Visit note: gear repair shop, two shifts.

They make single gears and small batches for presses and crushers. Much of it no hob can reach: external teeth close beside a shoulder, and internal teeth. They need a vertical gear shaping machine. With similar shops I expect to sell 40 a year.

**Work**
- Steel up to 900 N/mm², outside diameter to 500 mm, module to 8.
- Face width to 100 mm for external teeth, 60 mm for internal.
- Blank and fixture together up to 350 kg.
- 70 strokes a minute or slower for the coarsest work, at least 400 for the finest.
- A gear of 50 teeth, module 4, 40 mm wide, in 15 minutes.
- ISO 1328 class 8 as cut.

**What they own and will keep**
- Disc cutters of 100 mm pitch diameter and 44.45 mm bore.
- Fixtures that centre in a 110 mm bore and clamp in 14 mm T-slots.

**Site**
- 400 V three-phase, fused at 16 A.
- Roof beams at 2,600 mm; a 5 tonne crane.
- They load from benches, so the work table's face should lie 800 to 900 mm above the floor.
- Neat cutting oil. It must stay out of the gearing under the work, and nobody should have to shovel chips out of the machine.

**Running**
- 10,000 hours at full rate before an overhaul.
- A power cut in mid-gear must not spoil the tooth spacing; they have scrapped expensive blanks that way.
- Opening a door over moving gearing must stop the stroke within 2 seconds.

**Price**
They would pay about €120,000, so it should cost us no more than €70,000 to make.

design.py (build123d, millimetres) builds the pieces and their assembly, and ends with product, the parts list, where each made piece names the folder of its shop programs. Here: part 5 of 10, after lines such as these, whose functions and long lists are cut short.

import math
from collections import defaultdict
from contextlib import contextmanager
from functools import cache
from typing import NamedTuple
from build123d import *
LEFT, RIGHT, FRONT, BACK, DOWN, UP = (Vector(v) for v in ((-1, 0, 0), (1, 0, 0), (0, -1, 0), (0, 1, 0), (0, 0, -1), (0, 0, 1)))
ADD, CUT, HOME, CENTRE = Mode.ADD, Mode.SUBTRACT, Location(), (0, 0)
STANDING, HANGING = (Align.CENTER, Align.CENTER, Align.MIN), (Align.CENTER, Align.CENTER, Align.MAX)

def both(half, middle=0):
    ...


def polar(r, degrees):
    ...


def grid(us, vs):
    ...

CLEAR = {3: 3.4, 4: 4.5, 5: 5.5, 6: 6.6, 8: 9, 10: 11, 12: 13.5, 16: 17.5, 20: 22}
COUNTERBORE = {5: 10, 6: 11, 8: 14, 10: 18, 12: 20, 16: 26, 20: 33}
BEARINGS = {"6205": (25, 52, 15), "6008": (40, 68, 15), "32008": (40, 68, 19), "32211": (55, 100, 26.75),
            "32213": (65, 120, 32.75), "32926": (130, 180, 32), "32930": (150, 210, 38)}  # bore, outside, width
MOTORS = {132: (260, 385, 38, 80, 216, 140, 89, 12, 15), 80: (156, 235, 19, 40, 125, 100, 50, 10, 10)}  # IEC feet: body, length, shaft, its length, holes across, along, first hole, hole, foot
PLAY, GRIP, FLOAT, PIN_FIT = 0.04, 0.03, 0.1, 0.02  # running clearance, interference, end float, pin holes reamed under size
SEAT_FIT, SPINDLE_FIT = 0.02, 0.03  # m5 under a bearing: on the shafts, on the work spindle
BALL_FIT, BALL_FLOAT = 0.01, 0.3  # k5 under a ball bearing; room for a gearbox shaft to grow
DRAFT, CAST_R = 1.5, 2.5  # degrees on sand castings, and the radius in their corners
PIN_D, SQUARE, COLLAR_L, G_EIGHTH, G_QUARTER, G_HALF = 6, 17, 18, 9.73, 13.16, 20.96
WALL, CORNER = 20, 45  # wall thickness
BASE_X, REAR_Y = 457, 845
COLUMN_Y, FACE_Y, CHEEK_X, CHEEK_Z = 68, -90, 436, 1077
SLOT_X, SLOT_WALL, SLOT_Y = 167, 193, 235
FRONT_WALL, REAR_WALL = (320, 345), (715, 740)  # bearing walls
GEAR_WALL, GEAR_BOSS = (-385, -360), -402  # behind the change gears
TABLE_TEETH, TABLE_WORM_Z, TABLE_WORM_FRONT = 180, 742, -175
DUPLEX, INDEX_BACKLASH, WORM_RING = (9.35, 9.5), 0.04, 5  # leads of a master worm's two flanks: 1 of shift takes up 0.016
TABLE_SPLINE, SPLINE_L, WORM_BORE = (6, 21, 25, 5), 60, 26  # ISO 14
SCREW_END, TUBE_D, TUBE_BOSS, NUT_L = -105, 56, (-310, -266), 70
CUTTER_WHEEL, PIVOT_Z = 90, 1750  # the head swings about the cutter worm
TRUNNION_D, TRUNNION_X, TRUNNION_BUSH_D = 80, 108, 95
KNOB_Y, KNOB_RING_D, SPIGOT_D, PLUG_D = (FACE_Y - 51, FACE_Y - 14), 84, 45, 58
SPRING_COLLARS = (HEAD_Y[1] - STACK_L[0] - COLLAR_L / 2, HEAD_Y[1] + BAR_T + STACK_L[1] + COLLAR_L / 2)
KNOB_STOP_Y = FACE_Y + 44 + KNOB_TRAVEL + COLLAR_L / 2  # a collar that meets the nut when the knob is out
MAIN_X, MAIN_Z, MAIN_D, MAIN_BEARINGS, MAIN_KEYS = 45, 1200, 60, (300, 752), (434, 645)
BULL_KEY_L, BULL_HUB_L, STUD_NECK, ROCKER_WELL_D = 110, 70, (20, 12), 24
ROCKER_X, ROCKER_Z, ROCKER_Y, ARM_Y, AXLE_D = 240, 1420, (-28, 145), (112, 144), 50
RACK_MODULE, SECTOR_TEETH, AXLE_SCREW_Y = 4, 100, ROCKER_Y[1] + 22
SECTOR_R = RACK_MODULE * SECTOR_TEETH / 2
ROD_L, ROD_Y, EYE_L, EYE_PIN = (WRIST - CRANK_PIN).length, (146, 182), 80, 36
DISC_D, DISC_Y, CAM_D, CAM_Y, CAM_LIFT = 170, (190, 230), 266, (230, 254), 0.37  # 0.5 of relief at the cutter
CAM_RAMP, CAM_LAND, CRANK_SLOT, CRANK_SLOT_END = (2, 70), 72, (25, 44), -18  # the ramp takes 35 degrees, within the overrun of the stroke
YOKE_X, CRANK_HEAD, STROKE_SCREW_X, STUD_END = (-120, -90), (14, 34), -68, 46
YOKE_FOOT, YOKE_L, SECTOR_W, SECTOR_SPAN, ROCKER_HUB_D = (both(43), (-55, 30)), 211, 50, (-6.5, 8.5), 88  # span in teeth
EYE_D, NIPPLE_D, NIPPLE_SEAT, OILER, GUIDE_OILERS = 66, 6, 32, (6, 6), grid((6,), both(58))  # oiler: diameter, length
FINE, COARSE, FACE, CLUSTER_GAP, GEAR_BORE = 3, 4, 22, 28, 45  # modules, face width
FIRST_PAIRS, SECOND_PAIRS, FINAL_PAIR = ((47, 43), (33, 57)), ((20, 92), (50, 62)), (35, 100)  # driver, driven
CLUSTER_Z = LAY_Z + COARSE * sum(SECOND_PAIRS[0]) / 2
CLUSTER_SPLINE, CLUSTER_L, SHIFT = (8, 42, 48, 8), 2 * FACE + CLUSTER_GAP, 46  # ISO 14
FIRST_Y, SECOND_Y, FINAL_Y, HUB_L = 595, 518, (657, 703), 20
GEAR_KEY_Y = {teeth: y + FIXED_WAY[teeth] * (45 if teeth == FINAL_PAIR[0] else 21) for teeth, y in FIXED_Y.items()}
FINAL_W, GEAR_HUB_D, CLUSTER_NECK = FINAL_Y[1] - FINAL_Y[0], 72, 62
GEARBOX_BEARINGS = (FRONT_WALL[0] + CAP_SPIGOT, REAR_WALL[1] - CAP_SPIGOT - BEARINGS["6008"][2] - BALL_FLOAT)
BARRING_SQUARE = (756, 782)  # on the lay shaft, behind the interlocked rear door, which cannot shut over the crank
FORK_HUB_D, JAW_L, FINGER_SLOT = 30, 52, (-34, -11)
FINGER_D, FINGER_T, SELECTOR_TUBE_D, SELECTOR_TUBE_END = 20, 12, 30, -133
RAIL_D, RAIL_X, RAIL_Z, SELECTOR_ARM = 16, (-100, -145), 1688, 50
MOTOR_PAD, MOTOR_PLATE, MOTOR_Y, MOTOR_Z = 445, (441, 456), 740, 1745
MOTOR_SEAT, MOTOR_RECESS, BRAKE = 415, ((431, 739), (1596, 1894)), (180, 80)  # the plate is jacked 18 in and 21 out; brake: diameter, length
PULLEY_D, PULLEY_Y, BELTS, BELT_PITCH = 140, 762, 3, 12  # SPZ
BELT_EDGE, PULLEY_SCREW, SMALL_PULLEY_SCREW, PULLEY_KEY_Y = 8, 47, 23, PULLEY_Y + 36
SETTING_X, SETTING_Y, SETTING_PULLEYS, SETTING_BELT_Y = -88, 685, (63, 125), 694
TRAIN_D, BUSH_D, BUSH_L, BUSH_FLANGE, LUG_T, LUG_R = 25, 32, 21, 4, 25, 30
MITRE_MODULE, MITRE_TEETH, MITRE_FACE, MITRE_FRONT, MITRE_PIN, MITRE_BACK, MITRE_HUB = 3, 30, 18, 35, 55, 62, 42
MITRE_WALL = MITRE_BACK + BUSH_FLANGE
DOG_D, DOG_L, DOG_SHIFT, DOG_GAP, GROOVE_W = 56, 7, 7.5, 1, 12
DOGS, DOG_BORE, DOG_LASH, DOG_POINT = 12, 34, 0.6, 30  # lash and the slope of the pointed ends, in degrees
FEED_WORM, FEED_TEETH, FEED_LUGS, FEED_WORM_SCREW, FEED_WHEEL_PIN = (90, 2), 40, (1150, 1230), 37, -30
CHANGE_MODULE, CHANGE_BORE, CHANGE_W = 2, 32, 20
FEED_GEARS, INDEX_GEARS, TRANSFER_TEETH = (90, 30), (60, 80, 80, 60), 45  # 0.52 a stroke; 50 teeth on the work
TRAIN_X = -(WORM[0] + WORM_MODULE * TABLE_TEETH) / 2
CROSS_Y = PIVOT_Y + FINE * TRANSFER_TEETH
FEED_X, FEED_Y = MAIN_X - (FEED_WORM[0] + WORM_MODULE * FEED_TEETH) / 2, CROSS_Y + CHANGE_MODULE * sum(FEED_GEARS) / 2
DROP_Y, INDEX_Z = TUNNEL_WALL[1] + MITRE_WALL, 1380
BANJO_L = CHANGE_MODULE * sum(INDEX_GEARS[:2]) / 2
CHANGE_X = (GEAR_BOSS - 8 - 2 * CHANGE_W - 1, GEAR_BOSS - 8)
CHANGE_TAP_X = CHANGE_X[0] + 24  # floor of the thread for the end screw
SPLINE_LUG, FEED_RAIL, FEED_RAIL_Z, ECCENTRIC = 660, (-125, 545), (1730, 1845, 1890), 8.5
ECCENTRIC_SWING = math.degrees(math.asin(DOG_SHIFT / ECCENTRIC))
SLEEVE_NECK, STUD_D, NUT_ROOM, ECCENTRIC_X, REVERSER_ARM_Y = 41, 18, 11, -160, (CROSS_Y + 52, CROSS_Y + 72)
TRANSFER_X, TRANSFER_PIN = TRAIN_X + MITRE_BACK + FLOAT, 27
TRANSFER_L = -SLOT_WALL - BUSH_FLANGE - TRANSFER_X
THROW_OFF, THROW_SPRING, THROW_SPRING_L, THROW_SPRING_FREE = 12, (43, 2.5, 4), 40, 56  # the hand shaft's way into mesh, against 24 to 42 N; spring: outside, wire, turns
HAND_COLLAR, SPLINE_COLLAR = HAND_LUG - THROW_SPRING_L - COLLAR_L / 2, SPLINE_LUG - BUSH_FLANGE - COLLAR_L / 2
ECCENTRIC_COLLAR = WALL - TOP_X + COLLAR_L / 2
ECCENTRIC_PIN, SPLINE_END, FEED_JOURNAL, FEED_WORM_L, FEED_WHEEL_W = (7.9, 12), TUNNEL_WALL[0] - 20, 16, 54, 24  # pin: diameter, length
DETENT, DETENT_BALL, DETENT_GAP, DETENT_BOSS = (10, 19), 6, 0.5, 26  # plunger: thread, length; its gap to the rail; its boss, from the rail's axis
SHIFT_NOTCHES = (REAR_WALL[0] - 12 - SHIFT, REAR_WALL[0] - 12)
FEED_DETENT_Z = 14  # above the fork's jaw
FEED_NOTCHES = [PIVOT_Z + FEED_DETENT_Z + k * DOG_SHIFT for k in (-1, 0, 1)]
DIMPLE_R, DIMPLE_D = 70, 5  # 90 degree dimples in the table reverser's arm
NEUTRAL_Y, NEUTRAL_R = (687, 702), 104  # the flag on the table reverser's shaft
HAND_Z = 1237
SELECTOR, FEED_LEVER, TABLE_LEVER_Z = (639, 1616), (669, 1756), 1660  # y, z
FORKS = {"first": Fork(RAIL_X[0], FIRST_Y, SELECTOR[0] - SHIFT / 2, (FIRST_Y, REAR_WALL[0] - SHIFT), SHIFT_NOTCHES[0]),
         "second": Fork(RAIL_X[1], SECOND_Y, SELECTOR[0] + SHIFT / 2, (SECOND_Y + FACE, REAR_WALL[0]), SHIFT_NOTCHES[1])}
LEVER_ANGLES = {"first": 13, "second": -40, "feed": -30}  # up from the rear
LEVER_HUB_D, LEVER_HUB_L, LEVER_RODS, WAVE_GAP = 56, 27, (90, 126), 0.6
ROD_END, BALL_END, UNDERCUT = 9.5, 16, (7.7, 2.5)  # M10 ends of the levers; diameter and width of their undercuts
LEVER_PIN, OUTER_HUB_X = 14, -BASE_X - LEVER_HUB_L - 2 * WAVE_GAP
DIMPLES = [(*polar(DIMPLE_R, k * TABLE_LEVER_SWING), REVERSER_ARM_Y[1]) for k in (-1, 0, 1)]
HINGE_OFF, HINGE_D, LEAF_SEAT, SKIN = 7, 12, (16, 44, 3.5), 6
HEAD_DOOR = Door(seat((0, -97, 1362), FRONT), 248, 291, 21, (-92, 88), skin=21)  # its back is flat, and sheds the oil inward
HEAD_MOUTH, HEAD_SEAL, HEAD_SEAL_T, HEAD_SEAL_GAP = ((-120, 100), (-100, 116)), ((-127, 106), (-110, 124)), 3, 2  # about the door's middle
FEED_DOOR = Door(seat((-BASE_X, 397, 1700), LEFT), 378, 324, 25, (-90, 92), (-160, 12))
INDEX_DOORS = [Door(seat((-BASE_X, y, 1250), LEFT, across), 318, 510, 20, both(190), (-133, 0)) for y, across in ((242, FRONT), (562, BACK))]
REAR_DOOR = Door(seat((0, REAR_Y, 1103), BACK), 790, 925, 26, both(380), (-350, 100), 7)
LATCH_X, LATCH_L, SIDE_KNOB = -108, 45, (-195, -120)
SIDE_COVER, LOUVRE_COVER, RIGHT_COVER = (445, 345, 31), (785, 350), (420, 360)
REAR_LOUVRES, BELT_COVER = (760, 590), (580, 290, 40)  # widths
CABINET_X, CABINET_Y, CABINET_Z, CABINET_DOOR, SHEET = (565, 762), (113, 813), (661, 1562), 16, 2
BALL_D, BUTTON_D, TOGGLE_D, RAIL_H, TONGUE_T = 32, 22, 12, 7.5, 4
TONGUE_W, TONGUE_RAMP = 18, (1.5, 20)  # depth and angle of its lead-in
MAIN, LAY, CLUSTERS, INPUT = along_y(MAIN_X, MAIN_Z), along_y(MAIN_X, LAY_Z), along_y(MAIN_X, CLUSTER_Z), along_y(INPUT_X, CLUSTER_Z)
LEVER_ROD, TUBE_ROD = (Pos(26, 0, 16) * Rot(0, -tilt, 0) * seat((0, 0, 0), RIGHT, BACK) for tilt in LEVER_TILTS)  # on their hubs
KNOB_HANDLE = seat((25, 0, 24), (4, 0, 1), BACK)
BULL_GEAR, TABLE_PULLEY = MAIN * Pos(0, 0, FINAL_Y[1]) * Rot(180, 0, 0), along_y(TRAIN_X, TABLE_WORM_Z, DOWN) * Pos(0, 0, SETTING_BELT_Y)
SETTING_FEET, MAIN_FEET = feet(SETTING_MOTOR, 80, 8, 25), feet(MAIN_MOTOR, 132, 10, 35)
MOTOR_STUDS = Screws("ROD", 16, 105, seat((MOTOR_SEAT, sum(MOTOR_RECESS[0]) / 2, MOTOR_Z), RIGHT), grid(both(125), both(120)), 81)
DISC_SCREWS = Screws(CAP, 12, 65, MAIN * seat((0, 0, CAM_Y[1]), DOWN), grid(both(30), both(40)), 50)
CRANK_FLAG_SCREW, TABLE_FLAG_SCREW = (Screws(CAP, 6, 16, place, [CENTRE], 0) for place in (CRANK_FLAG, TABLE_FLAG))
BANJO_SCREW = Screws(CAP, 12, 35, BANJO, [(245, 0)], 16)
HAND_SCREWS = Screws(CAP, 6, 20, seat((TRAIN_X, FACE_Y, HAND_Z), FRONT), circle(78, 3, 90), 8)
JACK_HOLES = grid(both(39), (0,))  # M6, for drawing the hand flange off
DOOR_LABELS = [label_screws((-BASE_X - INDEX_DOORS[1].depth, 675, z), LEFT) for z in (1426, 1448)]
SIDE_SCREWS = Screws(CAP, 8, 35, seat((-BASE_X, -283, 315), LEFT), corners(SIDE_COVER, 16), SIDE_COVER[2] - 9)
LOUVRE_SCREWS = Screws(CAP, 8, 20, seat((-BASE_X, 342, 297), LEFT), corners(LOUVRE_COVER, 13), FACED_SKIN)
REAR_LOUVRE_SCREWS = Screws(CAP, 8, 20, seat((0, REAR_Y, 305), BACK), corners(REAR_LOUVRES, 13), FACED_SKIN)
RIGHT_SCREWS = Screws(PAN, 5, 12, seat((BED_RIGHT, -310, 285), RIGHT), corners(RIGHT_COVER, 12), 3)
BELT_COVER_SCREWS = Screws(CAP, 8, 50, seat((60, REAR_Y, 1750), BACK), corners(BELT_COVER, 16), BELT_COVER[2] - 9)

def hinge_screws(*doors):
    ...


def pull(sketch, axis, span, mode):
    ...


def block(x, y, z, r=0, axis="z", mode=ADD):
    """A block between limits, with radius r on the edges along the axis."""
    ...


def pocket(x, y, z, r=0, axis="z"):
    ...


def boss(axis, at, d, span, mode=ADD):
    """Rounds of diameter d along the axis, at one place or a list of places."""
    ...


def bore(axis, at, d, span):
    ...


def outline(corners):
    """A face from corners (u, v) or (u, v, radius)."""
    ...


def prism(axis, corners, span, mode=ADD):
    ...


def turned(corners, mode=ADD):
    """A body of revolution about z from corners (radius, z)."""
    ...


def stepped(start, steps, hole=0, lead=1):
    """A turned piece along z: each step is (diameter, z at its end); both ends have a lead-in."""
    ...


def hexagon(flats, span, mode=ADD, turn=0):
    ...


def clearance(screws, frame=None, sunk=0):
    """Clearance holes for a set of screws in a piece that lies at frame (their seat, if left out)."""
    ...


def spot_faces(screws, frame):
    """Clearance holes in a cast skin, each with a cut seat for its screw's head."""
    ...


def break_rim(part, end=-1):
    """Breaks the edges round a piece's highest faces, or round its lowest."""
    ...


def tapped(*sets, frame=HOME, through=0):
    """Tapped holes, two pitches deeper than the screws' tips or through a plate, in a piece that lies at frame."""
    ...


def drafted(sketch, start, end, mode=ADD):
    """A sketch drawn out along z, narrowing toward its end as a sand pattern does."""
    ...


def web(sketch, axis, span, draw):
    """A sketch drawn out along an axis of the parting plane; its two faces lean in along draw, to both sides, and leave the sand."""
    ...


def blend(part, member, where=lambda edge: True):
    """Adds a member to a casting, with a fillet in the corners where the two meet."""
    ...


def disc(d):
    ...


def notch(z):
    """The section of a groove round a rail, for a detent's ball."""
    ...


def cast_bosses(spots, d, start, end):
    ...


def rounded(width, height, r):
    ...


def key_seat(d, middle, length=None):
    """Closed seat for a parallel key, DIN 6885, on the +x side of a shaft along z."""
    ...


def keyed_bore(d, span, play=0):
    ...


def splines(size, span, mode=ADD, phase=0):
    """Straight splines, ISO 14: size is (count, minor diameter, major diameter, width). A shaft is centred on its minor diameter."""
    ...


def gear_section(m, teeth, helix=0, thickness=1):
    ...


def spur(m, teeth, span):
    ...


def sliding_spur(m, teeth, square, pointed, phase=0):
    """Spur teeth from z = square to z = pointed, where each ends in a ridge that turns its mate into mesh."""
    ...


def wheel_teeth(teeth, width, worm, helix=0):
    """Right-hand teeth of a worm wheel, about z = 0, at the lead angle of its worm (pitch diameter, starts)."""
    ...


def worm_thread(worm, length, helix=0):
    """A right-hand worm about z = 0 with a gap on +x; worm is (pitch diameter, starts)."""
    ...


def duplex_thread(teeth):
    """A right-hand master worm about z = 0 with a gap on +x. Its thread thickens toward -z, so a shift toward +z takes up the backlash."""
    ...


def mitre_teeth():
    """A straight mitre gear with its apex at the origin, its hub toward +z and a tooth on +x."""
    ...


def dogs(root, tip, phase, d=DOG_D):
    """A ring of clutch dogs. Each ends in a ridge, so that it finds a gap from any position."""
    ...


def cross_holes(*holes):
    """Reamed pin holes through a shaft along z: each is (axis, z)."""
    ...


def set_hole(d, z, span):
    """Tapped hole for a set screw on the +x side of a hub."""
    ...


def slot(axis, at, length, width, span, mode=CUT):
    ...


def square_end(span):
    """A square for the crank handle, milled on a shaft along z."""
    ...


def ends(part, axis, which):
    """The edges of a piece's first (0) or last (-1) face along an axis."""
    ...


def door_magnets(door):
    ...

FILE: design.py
@cache
def make_spring_screw():
    with BuildPart() as p:  # its collar is pinned before the bar on the left, behind it on the right
        stepped(KNOB_Y[0] - 1, [(20 - PLAY, KNOB_Y[1]), (30, FACE_Y + 44), (TRAIN_D - PLAY, SPRING_COLLARS[1] + 15)])
        cross_holes(("y", KNOB_Y[1] - LEVER_PIN), ("y", KNOB_STOP_Y), *(("x", y) for y in SPRING_COLLARS))
        bore("z", CENTRE, 5, (KNOB_Y[0] - 1, KNOB_Y[0] + 4))
    return p.part


@cache
def make_spring_knob():
    with BuildPart() as p:
        stepped(0, [(70, 6), (LEVER_HUB_D, KNOB_Y[1] - KNOB_Y[0])], 20, lead=2)
        cross_holes(("y", LEVER_PIN))
        with Locations(KNOB_HANDLE):
            Cylinder(5, 2 * ROD_END + 1, mode=CUT)
            Cylinder(7, 20, align=STANDING, mode=CUT)
    return p.part


@cache
def make_knob_handle():
    with BuildPart() as p:
        turned([(0, -ROD_END), (4, -ROD_END), (5, 1 - ROD_END), (5, -UNDERCUT[1]), (UNDERCUT[0] / 2, -UNDERCUT[1]), (UNDERCUT[0] / 2, 0), (6, 0), (8, 40),
                (8, 58, 4), (0, 58)])
    return p.part


# ---------------------------------------------------------------- stroke drive

@cache
def make_main_shaft():
    with BuildPart() as p:
        stepped(CAM_Y[0] - 4, [(50 - PLAY, CAM_Y[1]), (130, CAM_Y[1] + 22), (80, MAIN_BEARINGS[0]), (65 + SEAT_FIT, FRONT_WALL[1]),
                               (MAIN_D - PLAY, REAR_WALL[0]), (55 + SEAT_FIT, MAIN_BEARINGS[1] - 3), (55, MAIN_BEARINGS[1] + 14)])
        key_seat(MAIN_D, MAIN_KEYS[0])
        key_seat(MAIN_D, MAIN_KEYS[1], BULL_KEY_L)
        tapped(DISC_SCREWS, frame=MAIN)
    return p.part


def cam_ramp():
    """Two arcs that leave the cam's lands at a tangent, so that the head is speeded up and slowed down evenly."""
    middle = (sum(CAM_RAMP) / 2, CAM_LIFT / 2)
    return [Edge.make_tangent_arc((x, lift), way, middle) for x, lift, way in zip(CAM_RAMP, (0, CAM_LIFT), (RIGHT, LEFT))]


@cache
def make_relief_cam():
    """Twin face cam: full thickness traps both rollers during the cut; the thin half frees the head for the return."""
    t = CAM_Y[1] - CAM_Y[0]
    with BuildSketch() as section:
        with BuildLine():
            add(cam_ramp())
            Polyline((CAM_RAMP[0], 0), (-CAM_D, 0), (-CAM_D, t / 2), (CAM_D, t / 2), (CAM_D, CAM_LIFT), (CAM_RAMP[1], CAM_LIFT))
        make_face()
        mirror(about=Plane.XZ.offset(-t / 2))
    with BuildPart() as p:
        pull(section.sketch, "y", both(CAM_D), ADD)
        boss("z", CENTRE, CAM_D, (0, t), Mode.INTERSECT)
        block(both(CAM_LAND), both(CAM_LAND), (0, t))
        bore("z", CENTRE, 50, (0, t))
        clearance(DISC_SCREWS, MAIN * Pos(0, 0, CAM_Y[0]))
    return p.part


@cache
def make_crank_disc():
    t, r = DISC_Y[1] - DISC_Y[0], DISC_D / 2
    with BuildPart() as p:
        stepped(0, [(DISC_D, t)])
        for width, span in zip(CRANK_SLOT, ((0, CRANK_HEAD[0]), CRANK_HEAD)):
            slot("z", (CRANK_SLOT_END + r, 0), 2 * r + width, width, span)
        bore("z", CENTRE, 50, (t - 4.5, t))
        bore("x", (0, sum(CRANK_HEAD) / 2), CLEAR[12], (-r, 0))
        bore("x", (0, sum(CRANK_HEAD) / 2), COUNTERBORE[12], (-r, STROKE_SCREW_X))
        bore("z", (STROKE_SCREW_X - 6, 0), 6, (0, CRANK_HEAD[0] + 1))  # locks the stroke screw's head
        clearance(DISC_SCREWS, MAIN * Pos(0, 0, DISC_Y[0]), sunk=15)
    return p.part


@cache
def make_crank_bolt():
    with BuildPart() as p:
        stepped(ROD_Y[0] - DISC_Y[0] - 24, [(24, CRANK_HEAD[0] + 2)])
        block(both(18), both(21.8), (CRANK_HEAD[0], CRANK_HEAD[1] - 0.5), 3)
        bore("x", (0, sum(CRANK_HEAD) / 2), 12, both(18))
    return p.part


@cache
def make_crank_sleeve():
    with BuildPart() as p:
        stepped(0, [(56, DISC_Y[0] - ROD_Y[1] - FLOAT), (EYE_PIN - PLAY, DISC_Y[0] - ROD_Y[0] + FLOAT)], 24.25)
    return p.part


@cache
def make_rod_eye():
    half = (ROD_Y[1] - ROD_Y[0]) / 2
    with BuildPart() as p:
        boss("x", CENTRE, EYE_D, both(half))
        block(both(half), both(19), (0, EYE_L))
        fillet(p.edges().filter_by(Axis.X).group_by(Axis.Z)[-2], 12)
        bore("x", CENTRE, EYE_PIN + 8, both(half))
        bore("z", CENTRE, 24, (27, EYE_L))
        pocket(both(half), (NIPPLE_SEAT, EYE_D), both(EYE_D / 2))
        bore("y", CENTRE, NIPPLE_D, (0, NIPPLE_SEAT))
    return p.part


@cache
def make_upper_rod_eye():
    """The same eye, tapped left-handed."""
    with BuildPart() as p:
        add(make_rod_eye())
    return p.part


@cache
def make_rod_stud():
    low, high = both(STUD_NECK[1] / 2, ROD_L / 2)
    with BuildPart() as p:  # a turnbuckle, right-handed below and left-handed above: one turn moves the stroke by 6
        stepped(STUD_END, [(24, low), (STUD_NECK[0], high), (24, ROD_L - STUD_END)], lead=2)
        cross_holes(("y", ROD_L / 2))
    return p.part


@cache
def make_wrist_pin():
    with BuildPart() as p:
        stepped(ARM_Y[0], [(30 + 2 * GRIP, ARM_Y[1]), (EYE_PIN - PLAY, ROD_Y[1] + 0.5), (48, ROD_Y[1] + 6)])
    return p.part


def rocker_casting(stock=0):
    """Hub, sector and arm, parted at y = 0; stock lies on the hub's ends, the arm's outer face and the rim."""
    (low, high), tip = (k * 360 / SECTOR_TEETH for k in SECTOR_SPAN), SECTOR_R + RACK_MODULE + stock
    with BuildSketch() as sector:
        add(outline([(0, -36), polar(160, low), polar(2 * tip, low), polar(2 * tip, high), polar(160, high), (0, 36)]))
        Circle(tip, mode=Mode.INTERSECT)
    arm = outline([(0, -40), (SECTOR_R + 27, -28, 24), (SECTOR_R + 28, 0), (SECTOR_R + 27, 28, 24), (0, 40)])
    hub = Rot(0, 0, 180) * disc(ROCKER_HUB_D)
    with BuildPart() as p:
        if stock:
            add(web(hub, "z", (ROCKER_Y[0] - stock, ROCKER_Y[1] + stock), "y"))
        else:
            pull(hub, "z", (ROCKER_Y[0] + FLOAT, ROCKER_Y[1] - FLOAT), ADD)
        blend(p, web(sector.sketch, "z", both(SECTOR_W / 2), "y"))
        blend(p, web(arm, "z", (ARM_Y[0], ARM_Y[1] + stock), "y"), lambda edge: edge.center().Z < ARM_Y[0] + CAST_R)
        if not stock:
            pull(arm, "z", (sum(ARM_Y) / 2, ARM_Y[1]), ADD)
    return p.part

@cache
def make_rocker():
    with BuildPart() as p:
        add(rocker_casting())
        with BuildSketch() as gaps:
            Circle(2 * SECTOR_R)
            add(gear_section(RACK_MODULE, SECTOR_TEETH), mode=CUT)
        pull(gaps.sketch, "z", both(SECTOR_W / 2 + 1), CUT)
        bore("z", CENTRE, AXLE_D + 10, ROCKER_Y)
        bore("z", (SECTOR_R, 0), 30, ARM_Y)
        bore("y", (0, sum(ROCKER_Y) / 2), ROCKER_WELL_D, (0, 50))  # an oil well between the bushes, under its pipe
    return p.part


@cache
def make_rocker_axle():
    with BuildPart() as p:
        stepped(ROCKER_Y[0] - 36, [(AXLE_D - PLAY, ROCKER_Y[1] + 45)], lead=2)
    return p.part


# ---------------------------------------------------------------- speed gearbox

def fixed_gear(m, teeth, face=FACE, pointed=True):
    """A keyed gear with its outer face on z = 0, and a set screw over the key in its hub."""
    with BuildPart() as p:
        if pointed:
            sliding_spur(m, teeth, 0, face)
        else:
            spur(m, teeth, (0, face))
        boss("z", CENTRE, GEAR_HUB_D, (face, face + HUB_L))
        keyed_bore(GEAR_BORE, (0, face + HUB_L))
        set_hole(8, face + HUB_L / 2, (0, GEAR_HUB_D))
    return p.part


@cache
def make_fast_input_gear():
    return fixed_gear(FINE, FIRST_PAIRS[0][0])


@cache
def make_slow_input_gear():
    return fixed_gear(FINE, FIRST_PAIRS[1][0])


@cache
def make_slow_lay_gear():
    return fixed_gear(COARSE, SECOND_PAIRS[0][1])


@cache
def make_fast_lay_gear():
    return fixed_gear(COARSE, SECOND_PAIRS[1][1])


@cache
def make_lay_pinion():
    return fixed_gear(COARSE, FINAL_PAIR[0], FINAL_W, pointed=False)


@cache
def make_bull_gear():
    with BuildPart() as p:  # its rim is the flywheel
        spur(COARSE, FINAL_PAIR[1], (0, FINAL_W))
        for z in ((0, 12), (FINAL_W - 12, FINAL_W)):
            turned([(50, z[0]), (160, z[0]), (160, z[1]), (50, z[1])], CUT)
        boss("z", CENTRE, 100, (FINAL_W, FINAL_W + BULL_HUB_L))
        keyed_bore(MAIN_D, (0, FINAL_W + BULL_HUB_L))
        set_hole(8, FINAL_W + BULL_HUB_L / 2, (0, 50))
        tapped(CRANK_FLAG_SCREW, frame=BULL_GEAR)
    return p.part


def cluster(m, teeth):
    with BuildPart() as p:
        for count, span in zip(teeth, ((FACE, 0), (CLUSTER_L - FACE, CLUSTER_L))):
            sliding_spur(m, count, *span, 180 / count)
        boss("z", CENTRE, CLUSTER_NECK, (FACE, CLUSTER_L - FACE))
        splines(CLUSTER_SPLINE, (0, CLUSTER_L), mode=CUT)
    return p.part


@cache
def make_first_cluster():
    return cluster(FINE, [driven for _, driven in FIRST_PAIRS])


@cache
def make_second_cluster():
    return cluster(COARSE, [driver for driver, _ in SECOND_PAIRS])


def gearbox_shaft(d, *tail):
    journal, _, width = BEARINGS["6008"]
    front, rear = GEARBOX_BEARINGS
    stepped(front, [(journal + BALL_FIT, front + width), (d, rear), (journal + BALL_FIT, rear + width), *tail])


@cache
def make_input_shaft():
    with BuildPart() as p:
        gearbox_shaft(GEAR_BORE - PLAY, (BEARINGS["6008"][0] - PLAY, PULLEY_Y), (MOTORS[132][2] - PLAY, PULLEY_Y + 56))
        for driver, _ in FIRST_PAIRS:
            key_seat(GEAR_BORE, GEAR_KEY_Y[driver])
        key_seat(MOTORS[132][2], PULLEY_KEY_Y)
    return p.part


@cache
def make_cluster_shaft():
    with BuildPart() as p:
        gearbox_shaft(CLUSTER_SPLINE[1] - 1)
        splines(CLUSTER_SPLINE, (GEARBOX_BEARINGS[0] + BEARINGS["6008"][2], GEARBOX_BEARINGS[1]))
    return p.part


@cache
def make_lay_shaft():
    with BuildPart() as p:
        gearbox_shaft(GEAR_BORE - PLAY, (BEARINGS["6008"][0] - PLAY, BARRING_SQUARE[0]))
        square_end(BARRING_SQUARE)
        for teeth in (FINAL_PAIR[0], *(driven for _, driven in SECOND_PAIRS)):
            key_seat(GEAR_BORE, GEAR_KEY_Y[teeth])
    return p.part


def fork_casting(fork, stock=0):
    """A speed fork about its rail along y, parted at z = 0; stock lies on the faces of its jaw."""
    x, z, middle = MAIN_X - fork.rail, CLUSTER_Z - RAIL_Z, fork.cluster + CLUSTER_L / 2
    root, tip, half = x + 8 - JAW_L, x + 8, CLUSTER_GAP / 2 - FLOAT
    jaw = outline([(root - 2, 0, 40), (root + 14, z - 43, 20), (tip - 1, z - 43, 4), (tip, 0), (tip - 1, z + 43, 4), (root + 14, z + 43, 20)])
    with BuildPart() as p:
        if stock:
            add(web(jaw, "y", both(half + stock, middle), "z"))
        else:
            pull(jaw, "y", both(half, middle), ADD)
        blend(p, web(outline([(0, -8), (root + 16, -22), (root + 16, 28), (0, 8)]), "y", both(11, middle), "z"))
        blend(p, web(Rot(0, 0, 180) * disc(FORK_HUB_D), "y", fork.hub, "z"))
        add(web(outline([(-9, 0), (-8, FINGER_SLOT[0]), (8, FINGER_SLOT[0]), (9, 0)]), "y", both(20, fork.finger), "z"))
        cast_bosses([(0, fork.detent)], 20, 0, DETENT_BOSS)
    return p.part


def shift_fork(fork):
    """A jaw in the cluster's neck, a slot below for the selector's finger, and the detent above."""
    blade = both(CLUSTER_GAP / 2, fork.cluster + CLUSTER_L / 2)
    with BuildPart() as p:
        add(fork_casting(fork))
        pocket(both(FORK_HUB_D), both(FINGER_D / 2 + FLOAT, fork.finger), FINGER_SLOT, 7)
        slot("y", (MAIN_X - fork.rail + 20, CLUSTER_Z - RAIL_Z), CLUSTER_NECK + 42, CLUSTER_NECK + 2, blade)
        bore("y", CENTRE, RAIL_D + 2 * PLAY, fork.hub)
        bore("z", (0, fork.detent), DETENT[0], (0, DETENT_BOSS))
        if fork.rail != RAIL_X[0]:
            bore("y", (RAIL_X[0] - fork.rail, 0), RAIL_D + 0.5, blade)
    return p.part


@cache
def make_first_fork():
    return shift_fork(FORKS["first"])


@cache
def make_second_fork():
    return shift_fork(FORKS["second"])


@cache
def make_shift_rail():
    with BuildPart() as p:
        stepped(FRONT_WALL[0], [(RAIL_D + GRIP, REAR_WALL[1])])
        for z in SHIFT_NOTCHES:
            turned(notch(z), CUT)
    return p.part


def selector_arm(d, span):
    """The finger stands on +x, about z = 0."""
    with BuildPart() as p:
        boss("z", CENTRE, d + 20, span)
        prism("z", [(0, -9), (SELECTOR_ARM, -4), (SELECTOR_ARM, 4), (0, 9)], both(FINGER_T / 2))
        boss("z", (SELECTOR_ARM, 0), FINGER_D, both(FINGER_T / 2))
        fillet(p.edges().filter_by(Axis.Z).filter_by(lambda edge: abs(edge.center().Y) > 1), 7)
        bore("z", CENTRE, d, span)
        bore("y", CENTRE, 8, (0, d))
    return p.part


@cache
def make_first_arm():
    return selector_arm(20, (SELECTOR_TUBE_END + FLOAT - RAIL_X[0], 10))


@cache
def make_second_arm():
    return selector_arm(SELECTOR_TUBE_D, (-SLOT_X - RAIL_X[1], SELECTOR_TUBE_END - RAIL_X[1]))


def lever_socket(at):
    with Locations(at):
        Cylinder(5, 2 * ROD_END + 1, mode=CUT)
        Cylinder(7, 10, align=STANDING, mode=CUT)


@cache
def make_selector_tube():
    with BuildPart() as p:
        stepped(-BASE_X - WAVE_GAP - SELECTOR_TUBE_END, [(SELECTOR_TUBE_D - PLAY, 0), (66, 4), (LEVER_HUB_D, LEVER_HUB_L)], 20)
        lever_socket(TUBE_ROD)
    return p.part


@cache
def make_selector_shaft():
    with BuildPart() as p:
        stepped(OUTER_HUB_X - LEVER_HUB_L, [(20 - PLAY, RAIL_X[0] + 10)])
        cross_holes(("y", OUTER_HUB_X - LEVER_PIN))
    return p.part


@cache
def make_lever_hub():
    with BuildPart() as p:
        stepped(0, [(66, 4), (LEVER_HUB_D, LEVER_HUB_L + 5)], lead=2)
        bore("z", CENTRE, 20, (0, LEVER_HUB_L + 1))
        cross_holes(("y", LEVER_PIN))
        lever_socket(LEVER_ROD)
    return p.part


def lever_rod(length):
    with BuildPart() as p:
        stepped(-ROD_END, [(10, -UNDERCUT[1]), (UNDERCUT[0], 0), (13, length), (UNDERCUT[0], length + UNDERCUT[1]), (10, length + BALL_END)])
    return p.part


@cache
def make_short_lever():
    return lever_rod(LEVER_RODS[0])


@cache
def make_long_lever():
    return lever_rod(LEVER_RODS[1])


def belt_half(depth):
    """Half the width of an SPZ groove or belt at a depth under its datum line."""
    return 4.25 - depth * math.tan(math.radians(19))


def pulley(d, grooves):
    r, width = d / 2, BELT_PITCH * (grooves - 1) + 2 * BELT_EDGE
    vees = [(r - depth, BELT_EDGE + k * BELT_PITCH + side * belt_half(depth)) for k in range(grooves) for side, depth in ((-1, -2), (-1, 9), (1, 9), (1, -2))]
    hub = min(r - 10, 32) if grooves > 1 else MITRE_HUB / 2
    turned([(0, 0), (r + 2, 0), *vees, (r + 2, width), (hub, width), (hub, width + 16), (0, width + 16)])


@cache
def make_main_pulley():
    with BuildPart() as p:
        pulley(PULLEY_D, BELTS)
        keyed_bore(MOTORS[132][2], (0, 60))
        set_hole(8, PULLEY_SCREW, (0, 40))
    return p.part


@cache
def make_setting_pulley():
    with BuildPart() as p:
        pulley(SETTING_PULLEYS[0], 1)
        keyed_bore(MOTORS[80][2], (0, 40))
        set_hole(6, SMALL_PULLEY_SCREW, (0, 30))
    return p.part


@cache
def make_table_pulley():
    with BuildPart() as p:
        pulley(SETTING_PULLEYS[1], 1)
        bore("z", CENTRE, TRAIN_D, (0, 40))
        cross_holes(("x", SMALL_PULLEY_SCREW))
        tapped(TABLE_FLAG_SCREW, frame=TABLE_PULLEY, through=2 * BELT_EDGE)
    return p.part


@cache
def make_motor_plate():
    with BuildPart() as p:  # jacked on four studs to tighten the belts
        block(both(150), both(145), [x - MOTOR_SEAT for x in MOTOR_PLATE], 15)
        clearance(MOTOR_STUDS)
        tapped(MAIN_FEET, frame=MOTOR_STUDS.seat)
    return p.part


# ---------------------------------------------------------------- feed and index trains

@cache
def make_feed_worm():
    with BuildPart() as p:
        worm_thread(FEED_WORM, FEED_WORM_L)
        stepped(0, [(82, 48)])
        keyed_bore(MAIN_D, both(50))
        set_hole(8, FEED_WORM_SCREW, (0, 50))
    return p.part


@cache
def make_feed_wheel():
    with BuildPart() as p:
        wheel_teeth(FEED_TEETH, FEED_WHEEL_W, FEED_WORM)
        stepped(FEED_LUGS[0] + BUSH_FLANGE - MAIN_Z, [(MITRE_HUB, FEED_LUGS[1] - BUSH_FLANGE - MAIN_Z)])
        bore("z", CENTRE, TRAIN_D, both(50))
        cross_holes(("y", FEED_WHEEL_PIN))
    return p.part


@cache
def make_mitre_gear():
    with BuildPart() as p:
        mitre_teeth()
        cross_holes(("x", MITRE_PIN))
    return p.part


@cache
def make_clutch_gear():
    with BuildPart() as p:
        mitre_teeth()
        bore("z", CENTRE, MITRE_MODULE * MITRE_TEETH, (0, MITRE_FRONT))
        dogs(MITRE_FRONT, MITRE_FRONT - DOG_L, 0, DOG_D - 2)
    return p.part


@cache
def make_dog_sleeve():
    half = MITRE_FRONT - DOG_L - DOG_SHIFT - DOG_GAP
    with BuildPart() as p:
        stepped(-half, [(58, -GROOVE_W / 2), (SLEEVE_NECK, GROOVE_W / 2), (58, half)], TRAIN_D)
        for side in (-1, 1):
            dogs(side * half, side * (half + DOG_L), 180 / DOGS)
        cross_holes(("y", 0))
    return p.part


@cache
def make_collar():
    with BuildPart() as p:
        stepped(-COLLAR_L / 2, [(MITRE_HUB, COLLAR_L / 2)], TRAIN_D)
        cross_holes(("x", 0))
    return p.part


def train_shaft(span, *holes):
    stepped(span[0], [(TRAIN_D - PLAY, span[1])])
    cross_holes(*holes)


def sleeve_slot(z):
    """The dog sleeve's pin drives through this slot, whose ends stop it."""
    with BuildSketch() as s:
        with Locations((0, z)):
            SlotCenterToCenter(2 * DOG_SHIFT, PIN_D + PLAY, rotation=90)
    pull(s.sketch, "y", both(TRAIN_D), CUT)


def change_shaft(end, *holes):
    """A shaft along x whose left end takes a change gear and a spacer."""
    stepped(CHANGE_X[0] + 0.5, [(CHANGE_BORE - PLAY, CHANGE_X[1]), (40, GEAR_BOSS - BUSH_FLANGE), (TRAIN_D - PLAY, end)])
    key_seat(CHANGE_BORE, sum(CHANGE_X) / 2)
    bore("z", CENTRE, 10, (CHANGE_X[0], CHANGE_TAP_X))
    cross_holes(*holes)


@cache
def make_feed_upright():
    with BuildPart() as p:
        train_shaft((FEED_LUGS[0] - FEED_JOURNAL, PIVOT_Z + MITRE_WALL + FEED_JOURNAL), ("y", MAIN_Z + FEED_WHEEL_PIN))
        sleeve_slot(PIVOT_Z)
    return p.part


@cache
def make_feed_shaft():
    with BuildPart() as p:
        change_shaft(FEED_X - MITRE_FRONT, ("x", FEED_X - MITRE_PIN))
    return p.part


@cache
def make_cross_shaft():
    with BuildPart() as p:
        change_shaft(-SLOT_X - 2, ("x", TRANSFER_X + TRANSFER_PIN))
        sleeve_slot(TRAIN_X)
    return p.part


@cache
def make_index_shaft():
    with BuildPart() as p:
        change_shaft(TRAIN_X - MITRE_FRONT, ("x", TRAIN_X - MITRE_PIN))
    return p.part


@cache
def make_index_upright():
    with BuildPart() as p:
        train_shaft((INDEX_Z + MITRE_FRONT, PIVOT_Z - MITRE_FRONT), ("x", INDEX_Z + MITRE_PIN), ("y", PIVOT_Z - MITRE_PIN))
    return p.part


@cache
def make_table_upright():
    with BuildPart() as p:
        train_shaft((TABLE_WORM_Z + MITRE_FRONT, INDEX_Z - MITRE_FRONT), *(("x", z) for z in (TABLE_WORM_Z + MITRE_PIN, HAND_Z - MITRE_PIN, INDEX_Z - MITRE_PIN)))
    return p.part


@cache
def make_hand_shaft():
    with BuildPart() as p:
        train_shaft((FACE_Y - 18, DROP_Y - THROW_OFF - MITRE_FRONT), ("x", DROP_Y - THROW_OFF - MITRE_PIN), ("x", HAND_COLLAR))
        square_end((FACE_Y - 44, FACE_Y - 16))
        bore("z", CENTRE, 5, (FACE_Y - 44, FACE_Y - 38))
    return p.part


@cache
def make_hand_shaft_collar():
    with BuildPart() as p:  # its nose guides the spring, and meets the lug when the mitre gears are in full mesh
        stepped(-COLLAR_L / 2, [(THROW_SPRING[0] + 1, COLLAR_L / 2), (37, COLLAR_L / 2 + THROW_SPRING_L - THROW_OFF)], TRAIN_D, lead=0.5)
        cross_holes(("x", 0))
    return p.part


@cache
def make_hand_shaft_spring():
    outside, wire, _ = THROW_SPRING
    with BuildPart() as p:  # holds the hand shaft out of mesh, so that no motor can turn its square
        stepped(0, [(outside, THROW_SPRING_L)], outside - 2 * wire, lead=0)
    return p.part


@cache
def make_hand_flange():
    with BuildPart() as p:
        stepped(-WALL - 2, [(SPIGOT_D - PLAY, 0), (102, 14)], TRAIN_D, lead=2)
        bore("z", CENTRE, 38, (4, 14))
        clearance(HAND_SCREWS, sunk=6)
        bore("z", JACK_HOLES, 6, (0, 14))
    return p.part


@cache
def make_spline_shaft():
    with BuildPart() as p:
        train_shaft((SPLINE_END, SETTING_BELT_Y + 32), *(("x", y) for y in (DROP_Y - MITRE_PIN, SPLINE_COLLAR, SETTING_BELT_Y + SMALL_PULLEY_SCREW)))
        boss("z", CENTRE, TRAIN_D - PLAY, (SPLINE_END, SPLINE_END + 2))
        splines(TABLE_SPLINE, (SCREW_END, SPLINE_END), phase=90)
    return p.part


@cache
def make_cutter_worm():
    journal, shoulder, end = TRAIN_D + BALL_FIT, TRUNNION_X - WORM_RING, TRUNNION_X + BEARINGS["6205"][2]
    with BuildPart() as p:
        duplex_thread(CUTTER_WHEEL)
        stepped(TRANSFER_X + CHANGE_W - TRANSFER_L, [(TRAIN_D - PLAY, -end), (journal, -shoulder), (30, shoulder), (journal, end)])
        cross_holes(("y", TRANSFER_X + CHANGE_W - TRANSFER_PIN))
    return p.part


@cache
def make_cutter_worm_ring():
    """Ground to fit in pairs, as those of the table's worm."""
    with BuildPart() as p:
        stepped(0, [(32, WORM_RING)], TRAIN_D + FLOAT, lead=0)
    return p.part


@cache
def make_transfer_gear():
    with BuildPart() as p:
        spur(FINE, TRANSFER_TEETH, (0, CHANGE_W))
        boss("z", CENTRE, MITRE_HUB, (CHANGE_W, TRANSFER_L))
        bore("z", CENTRE, TRAIN_D, (0, TRANSFER_L))
        cross_holes(("y", TRANSFER_PIN))
    return p.part


def change_gear(teeth):
    with BuildPart() as p:
        spur(CHANGE_MODULE, teeth, (0, CHANGE_W))
        keyed_bore(CHANGE_BORE, (0, CHANGE_W))
    return p.part


@cache
def make_change_gear_30():
    return change_gear(30)


@cache
def make_change_gear_60():
    return change_gear(60)


@cache
def make_change_gear_80():
    return change_gear(80)


@cache
def make_change_gear_90():
    return change_gear(90)


@cache
def make_gear_spacer():
    with BuildPart() as p:
        stepped(0, [(46, CHANGE_W + 1)])
        keyed_bore(CHANGE_BORE, (0, CHANGE_W + 1))
    return p.part


@cache
def make_gear_shim():
    with BuildPart() as p:
        boss("z", CENTRE, 50, (0, 1))
        keyed_bore(CHANGE_BORE, (0, 1), play=0.5)
    return p.part


@cache
def make_end_washer():
    with BuildPart() as p:
        stepped(0, [(44, 5)], CLEAR[10])
    return p.part


@cache
def make_banjo():
    t, (clamp, _) = BANJO_SCREW.grip, BANJO_SCREW.spots[0]
    with BuildPart() as p:
        prism("z", [(-45, -45, 40), (clamp - 45, -28, 20), (clamp - 25, -62, 10), (clamp + 22, -62, 20), (clamp + 22, 62, 20), (clamp - 25, 62, 10),
                    (clamp - 45, 28, 20), (-45, 45, 40)], (0, t))
        bore("z", CENTRE, 2 * LUG_R, (0, t))
        slot("z", (BANJO_L - 10, 0), 120, 12.5, (0, t))
        pocket(both(68, BANJO_L - 10), both(9.25), (0, NUT_ROOM), 6)
        with BuildSketch() as swing:
            SlotArc(Edge.make_three_point_arc(*(polar(clamp, a) for a in (-10, 0, 10))), CLEAR[12])
        pull(swing.sketch, "z", (0, t), CUT)
    return p.part


@cache
def make_banjo_stud():
    top = GEAR_WALL[0] - CHANGE_X[0] + FLOAT
    with BuildPart() as p:
        stepped(0.5, [(12, BANJO_SCREW.grip), (STUD_D - PLAY, top + 2)])
        hexagon(41, (top, top + 5))
    return p.part


@cache
def make_stud_sleeve():
    with BuildPart() as p:
        stepped(CHANGE_X[0], [(CHANGE_BORE - PLAY, CHANGE_X[1]), (42, GEAR_WALL[0] - BANJO_SCREW.grip - FLOAT)], STUD_D)
        key_seat(CHANGE_BORE, sum(CHANGE_X) / 2)
    return p.part


def feed_fork_casting(stock=0):
    """About its upright rail, with the sleeve's groove on z = 0; parted under its plate, which has stock on both faces."""
    (x, y), tail = (FEED_X - FEED_RAIL[0], FEED_Y - FEED_RAIL[1]), FEED_LEVER[0] - FEED_RAIL[1]
    half, side = GROOVE_W / 2 - FLOAT + stock, ECCENTRIC_X + 1 - FEED_RAIL[0]
    with BuildPart() as p:
        drafted(outline([(x - 27, y - 4), (x + 30, y - 4), (x + 30, y + 32, 10), (20, y + 85, 20), (20, 20), (side + 16, tail + 22), (side, tail + 22),
                         (side, tail - 22), (-20, 0, 10), (-20, y + 85), (x - 27, y + 45, 20)]), -half, half)
        cast_bosses([CENTRE], 34, 0, FEED_RAIL_Z[1] - PIVOT_Z - DOG_SHIFT)
        drafted(Pos(side + 7.5, tail) * rounded(14, 40, 3), 0, 22)
        drafted(outline([(-18, -18, 17), (DETENT_BOSS, -18, 10), (DETENT_BOSS, 18, 10), (-18, 18, 17)]), -half, FEED_DETENT_Z + 10)
    return p.part


@cache
def make_feed_fork():
    tail, side = FEED_LEVER[0] - FEED_RAIL[1], ECCENTRIC_X + 1 - FEED_RAIL[0]
    with BuildPart() as p:
        add(feed_fork_casting())
        slot("x", (tail, FEED_LEVER[1] - PIVOT_Z), 32, 8 + 2 * PLAY, (side, side + ECCENTRIC_PIN[1]))
        with BuildSketch() as jaw:
            with Locations((FEED_X - FEED_RAIL[0], FEED_Y - FEED_RAIL[1] - 10)):
                SlotCenterToCenter(20, SLEEVE_NECK + 2, rotation=90)
        pull(jaw.sketch, "z", both(GROOVE_W), CUT)
        bore("z", CENTRE, RAIL_D + 2 * PLAY, both(120))
        bore("x", (0, FEED_DETENT_Z), DETENT[0], (0, DETENT_BOSS))
    return p.part


@cache
def make_feed_rail():
    with BuildPart() as p:
        stepped(FEED_RAIL_Z[0], [(RAIL_D + GRIP, FEED_RAIL_Z[2])])
        for z in FEED_NOTCHES:
            turned(notch(z), CUT)
    return p.part


@cache
def make_eccentric_shaft():
    hub = -BASE_X - WAVE_GAP
    with BuildPart() as p:
        stepped(hub - LEVER_HUB_L, [(20 - PLAY, 1 - BASE_X), (TRAIN_D - PLAY, ECCENTRIC_X)], lead=0)
        boss("z", polar(ECCENTRIC, -ECCENTRIC_SWING - LEVER_ANGLES["feed"]), ECCENTRIC_PIN[0], (ECCENTRIC_X, ECCENTRIC_X + ECCENTRIC_PIN[1]))
        cross_holes(("y", hub - LEVER_PIN), ("y", ECCENTRIC_COLLAR))
    return p.part


@cache
def make_reverser_shaft():
    hub = REAR_Y + WAVE_GAP
    with BuildPart() as p:
        stepped(REVERSER_ARM_Y[0], [(TRAIN_D - PLAY, REAR_Y - 1), (20 - PLAY, hub + LEVER_HUB_L)])
        cross_holes(("y", hub + LEVER_PIN), ("y", sum(REVERSER_ARM_Y) / 2), ("y", sum(NEUTRAL_Y) / 2))
    return p.part


@cache
def make_reverser_arm():
    reach = PIVOT_Z - TABLE_LEVER_Z
    with BuildPart() as p:
        prism("z", [(-21, -21, 18), (reach + 11, -11, 10), (reach + 11, 11, 10), (-21, 21, 18)], REVERSER_ARM_Y)
        boss("z", (reach, 0), GROOVE_W - 2 * FLOAT, (CROSS_Y + SLEEVE_NECK / 2 + 1, REVERSER_ARM_Y[0]))
        bore("z", CENTRE, TRAIN_D, REVERSER_ARM_Y)
        with Locations(*DIMPLES):
            Cone(0, DIMPLE_D / 2, DIMPLE_D / 2, align=HANGING, mode=CUT)
        cross_holes(("y", sum(REVERSER_ARM_Y) / 2))
    return p.part


@cache
def make_neutral_flag():
    with BuildPart() as p:  # its tip stands before the proximity switch only in neutral
        prism("z", [(-21, -21, 18), (NEUTRAL_R + 6, -5, 3), (NEUTRAL_R + 6, 5, 3), (-21, 21, 18)], NEUTRAL_Y)
        bore("z", CENTRE, TRAIN_D, NEUTRAL_Y)
        cross_holes(("y", sum(NEUTRAL_Y) / 2))
    return p.part


# ---------------------------------------------------------------- doors, covers and guards

def dished(part, width, height, depth, r=12, skin=SKIN, lugs=()):
    """A cast cover with rounded edges, open toward its wall at z = 0; lugs inside its rim are (place, diameter)."""
    drafted(rounded(width, height, r), 0, depth)
    fillet(ends(part, Axis.Z, -1), 7)
    if skin == depth:
        return
    with BuildSketch() as plan:
        Rectangle(width - 18, height - 18)
        for spot, d in lugs:
            add(Pos(*spot) * Rot(0, 0, 180) * disc(d), mode=CUT)
        fillet(plan.vertices(), 6)
    with BuildPart() as hollow:
        drafted(plan.sketch, 0, depth - skin)
        fillet(ends(hollow, Axis.Z, -1), 3)
    add(hollow.part, mode=CUT)


def hinge_lugs(door):
    return [span for v in door.hinges for span in ((v - 28, v - 12 - FLOAT), (v + 12 + FLOAT, v + 28))]


def door_body(part, door):
    """The dish, with bosses for the magnets and for the knob or latch."""
    lugs = [(spot, 20) for spot in door_magnets(door)] + ([] if door.knob else [((LATCH_X, 0), 23)])
    dished(part, door.width, door.height, door.depth, skin=door.skin, lugs=lugs)
    if door.knob:
        blend(part, Pos(*door.knob, door.depth - 14) * Solid.make_cone(9.5, 10, 10))

def cast_door(door, vents=None):
    edge, (seat_w, seat_l, seat_depth) = door.width / 2, LEAF_SEAT
    with BuildPart() as p:
        door_body(p, door)
        for span in hinge_lugs(door):
            with BuildPart():
                boss("y", (edge + HINGE_OFF, HINGE_OFF), HINGE_D, span)
                block((edge - 2, edge + HINGE_OFF), span, both(HINGE_D / 2, HINGE_OFF))
                drafted(Pos(edge, sum(span) / 2) * rounded(4 * HINGE_D, span[1] - span[0], 1), 0, 2 * HINGE_D, Mode.INTERSECT)
        for v in door.hinges:
            bore("y", (edge + HINGE_OFF, HINGE_OFF), PIN_D + FLOAT, both(30, v))
            pocket((edge - seat_w, edge + 2), both(seat_l / 2, v), (0, seat_depth), 3)
        bore("z", door_magnets(door), 12 + FLOAT, (0, 4))
        bore("z", *((door.knob, 8) if door.knob else ((LATCH_X, 0), 12)), (0, door.depth))
        if vents:
            slot("z", vents, 160, 8, (0, door.depth))
            block(both(16), (door.height / 2 - 30, door.height / 2 - 5), (2, door.depth - SKIN), 4)  # for an eye bolt
            bore("y", (0, 11), 10, (door.height / 2 - 18, door.height / 2))
    return p.part


@cache
def make_head_door():
    return cast_door(HEAD_DOOR)


@cache
def make_head_door_seal():
    with BuildPart() as p:  # closed-cell nitrile sponge
        block(*((low + 0.5, high - 0.5) for low, high in HEAD_SEAL), (0, HEAD_SEAL_T), 10)
        pocket(*HEAD_MOUTH, (0, HEAD_SEAL_T), 10)
    return p.part


@cache
def make_feed_door():
    return cast_door(FEED_DOOR)


@cache
def make_index_door():
    return cast_door(INDEX_DOORS[0])


@cache
def make_rear_index_door():
    with BuildPart() as p:
        add(make_index_door())
        tapped(*DOOR_LABELS, frame=INDEX_DOORS[1].seat, through=SKIN)
    return p.part


@cache
def make_rear_door():
    return cast_door(REAR_DOOR, grid((-200, 0, 200), (-390, -365, -340, -315, 340, 365, 390)))  # vents


@cache
def make_hinge_leaf():
    with BuildPart() as p:
        prism("z", [(-14, -21, 2), (-2, -21, 2), (-2, -12, 3), (HINGE_OFF, -12), (HINGE_OFF, 12), (-2, 12, 3), (-2, 21, 2), (-14, 21, 2)], (0, 3))
        block((HINGE_OFF - HINGE_D / 2, HINGE_OFF), both(12), (0, HINGE_OFF))
        boss("y", (HINGE_OFF, HINGE_OFF), HINGE_D, both(12))
        bore("y", (HINGE_OFF, HINGE_OFF), PIN_D - PIN_FIT, both(12))
        clearance(hinge_screws(HEAD_DOOR)[0])
    return p.part


@cache
def make_latch_tongue():
    with BuildPart() as p:
        block((-27, 9), both(TONGUE_W / 2), (0, TONGUE_T), 6)
        pocket(both(4.05), both(4.05), (0, TONGUE_T))
        edge, ridge = TONGUE_T - TONGUE_RAMP[0], TONGUE_T - TONGUE_RAMP[0] + TONGUE_W / 2 * math.tan(math.radians(TONGUE_RAMP[1]))
        prism("x", [(-TONGUE_W / 2, edge), (0, ridge), (TONGUE_W / 2, edge), (TONGUE_W / 2, ridge + 1), (-TONGUE_W / 2, ridge + 1)], both(30), CUT)  # ramps draw the door in
    return p.part


@cache
def make_latch_spacer():
    with BuildPart() as p:
        stepped(-LATCH_L - FLOAT, [(18, -SHEET - FLOAT)], 12.1, lead=0.5)
    return p.part


def screwed_cover(part, size, screws):
    dished(part, *size, 16)
    boss("z", screws.spots, 24, (0, size[2] - SKIN))
    clearance(screws, sunk=9)


@cache
def make_side_cover():
    with BuildPart() as p:
        screwed_cover(p, SIDE_COVER, SIDE_SCREWS)
        bore("z", (-102, 8), 70, (0, SIDE_COVER[2]))
        boss("z", SIDE_KNOB, 20, (SIDE_COVER[2] - 14, SIDE_COVER[2] - SKIN))
        bore("z", SIDE_KNOB, 8, (SIDE_COVER[2] - 14, SIDE_COVER[2]))
    return p.part


@cache
def make_belt_cover():
    with BuildPart() as p:
        screwed_cover(p, BELT_COVER, BELT_COVER_SCREWS)
    return p.part


def louvred(size, rows, screws):
    """A cast plate with three columns of hoods that open downward."""
    columns, half = (-240, 0, 240), 100
    with BuildPart() as hood:
        prism("x", [(-20, 0), (-20, 28), (0, 28, 20), (28, SKIN), (28, 0)], both(half))
    with BuildPart() as throat:
        prism("x", [(-14, 0), (-14, SKIN), (-20, SKIN), (-20, 22), (-2, 22, 14), (18, SKIN), (18, 0)], both(half - SKIN))
    with BuildPart() as p:
        block(both(size[0] / 2), both(size[1] / 2), (0, SKIN), 10)
        with Locations(*grid(columns, [58 * (k - (rows - 1) / 2) for k in range(rows)])):
            add(hood.part)
            add(throat.part, mode=CUT)
        spot_faces(screws, screws.seat)
    return p.part


@cache
def make_side_louvres():
    return louvred(LOUVRE_COVER, 5, LOUVRE_SCREWS)


@cache
def make_rear_louvres():
    return louvred(REAR_LOUVRES, 7, REAR_LOUVRE_SCREWS)


@cache
def make_right_cover():
    with BuildPart() as p:
        block(both(RIGHT_COVER[0] / 2), both(RIGHT_COVER[1] / 2), (0, RIGHT_SCREWS.grip), 10)
        break_rim(p)
        clearance(RIGHT_SCREWS)
    return p.part
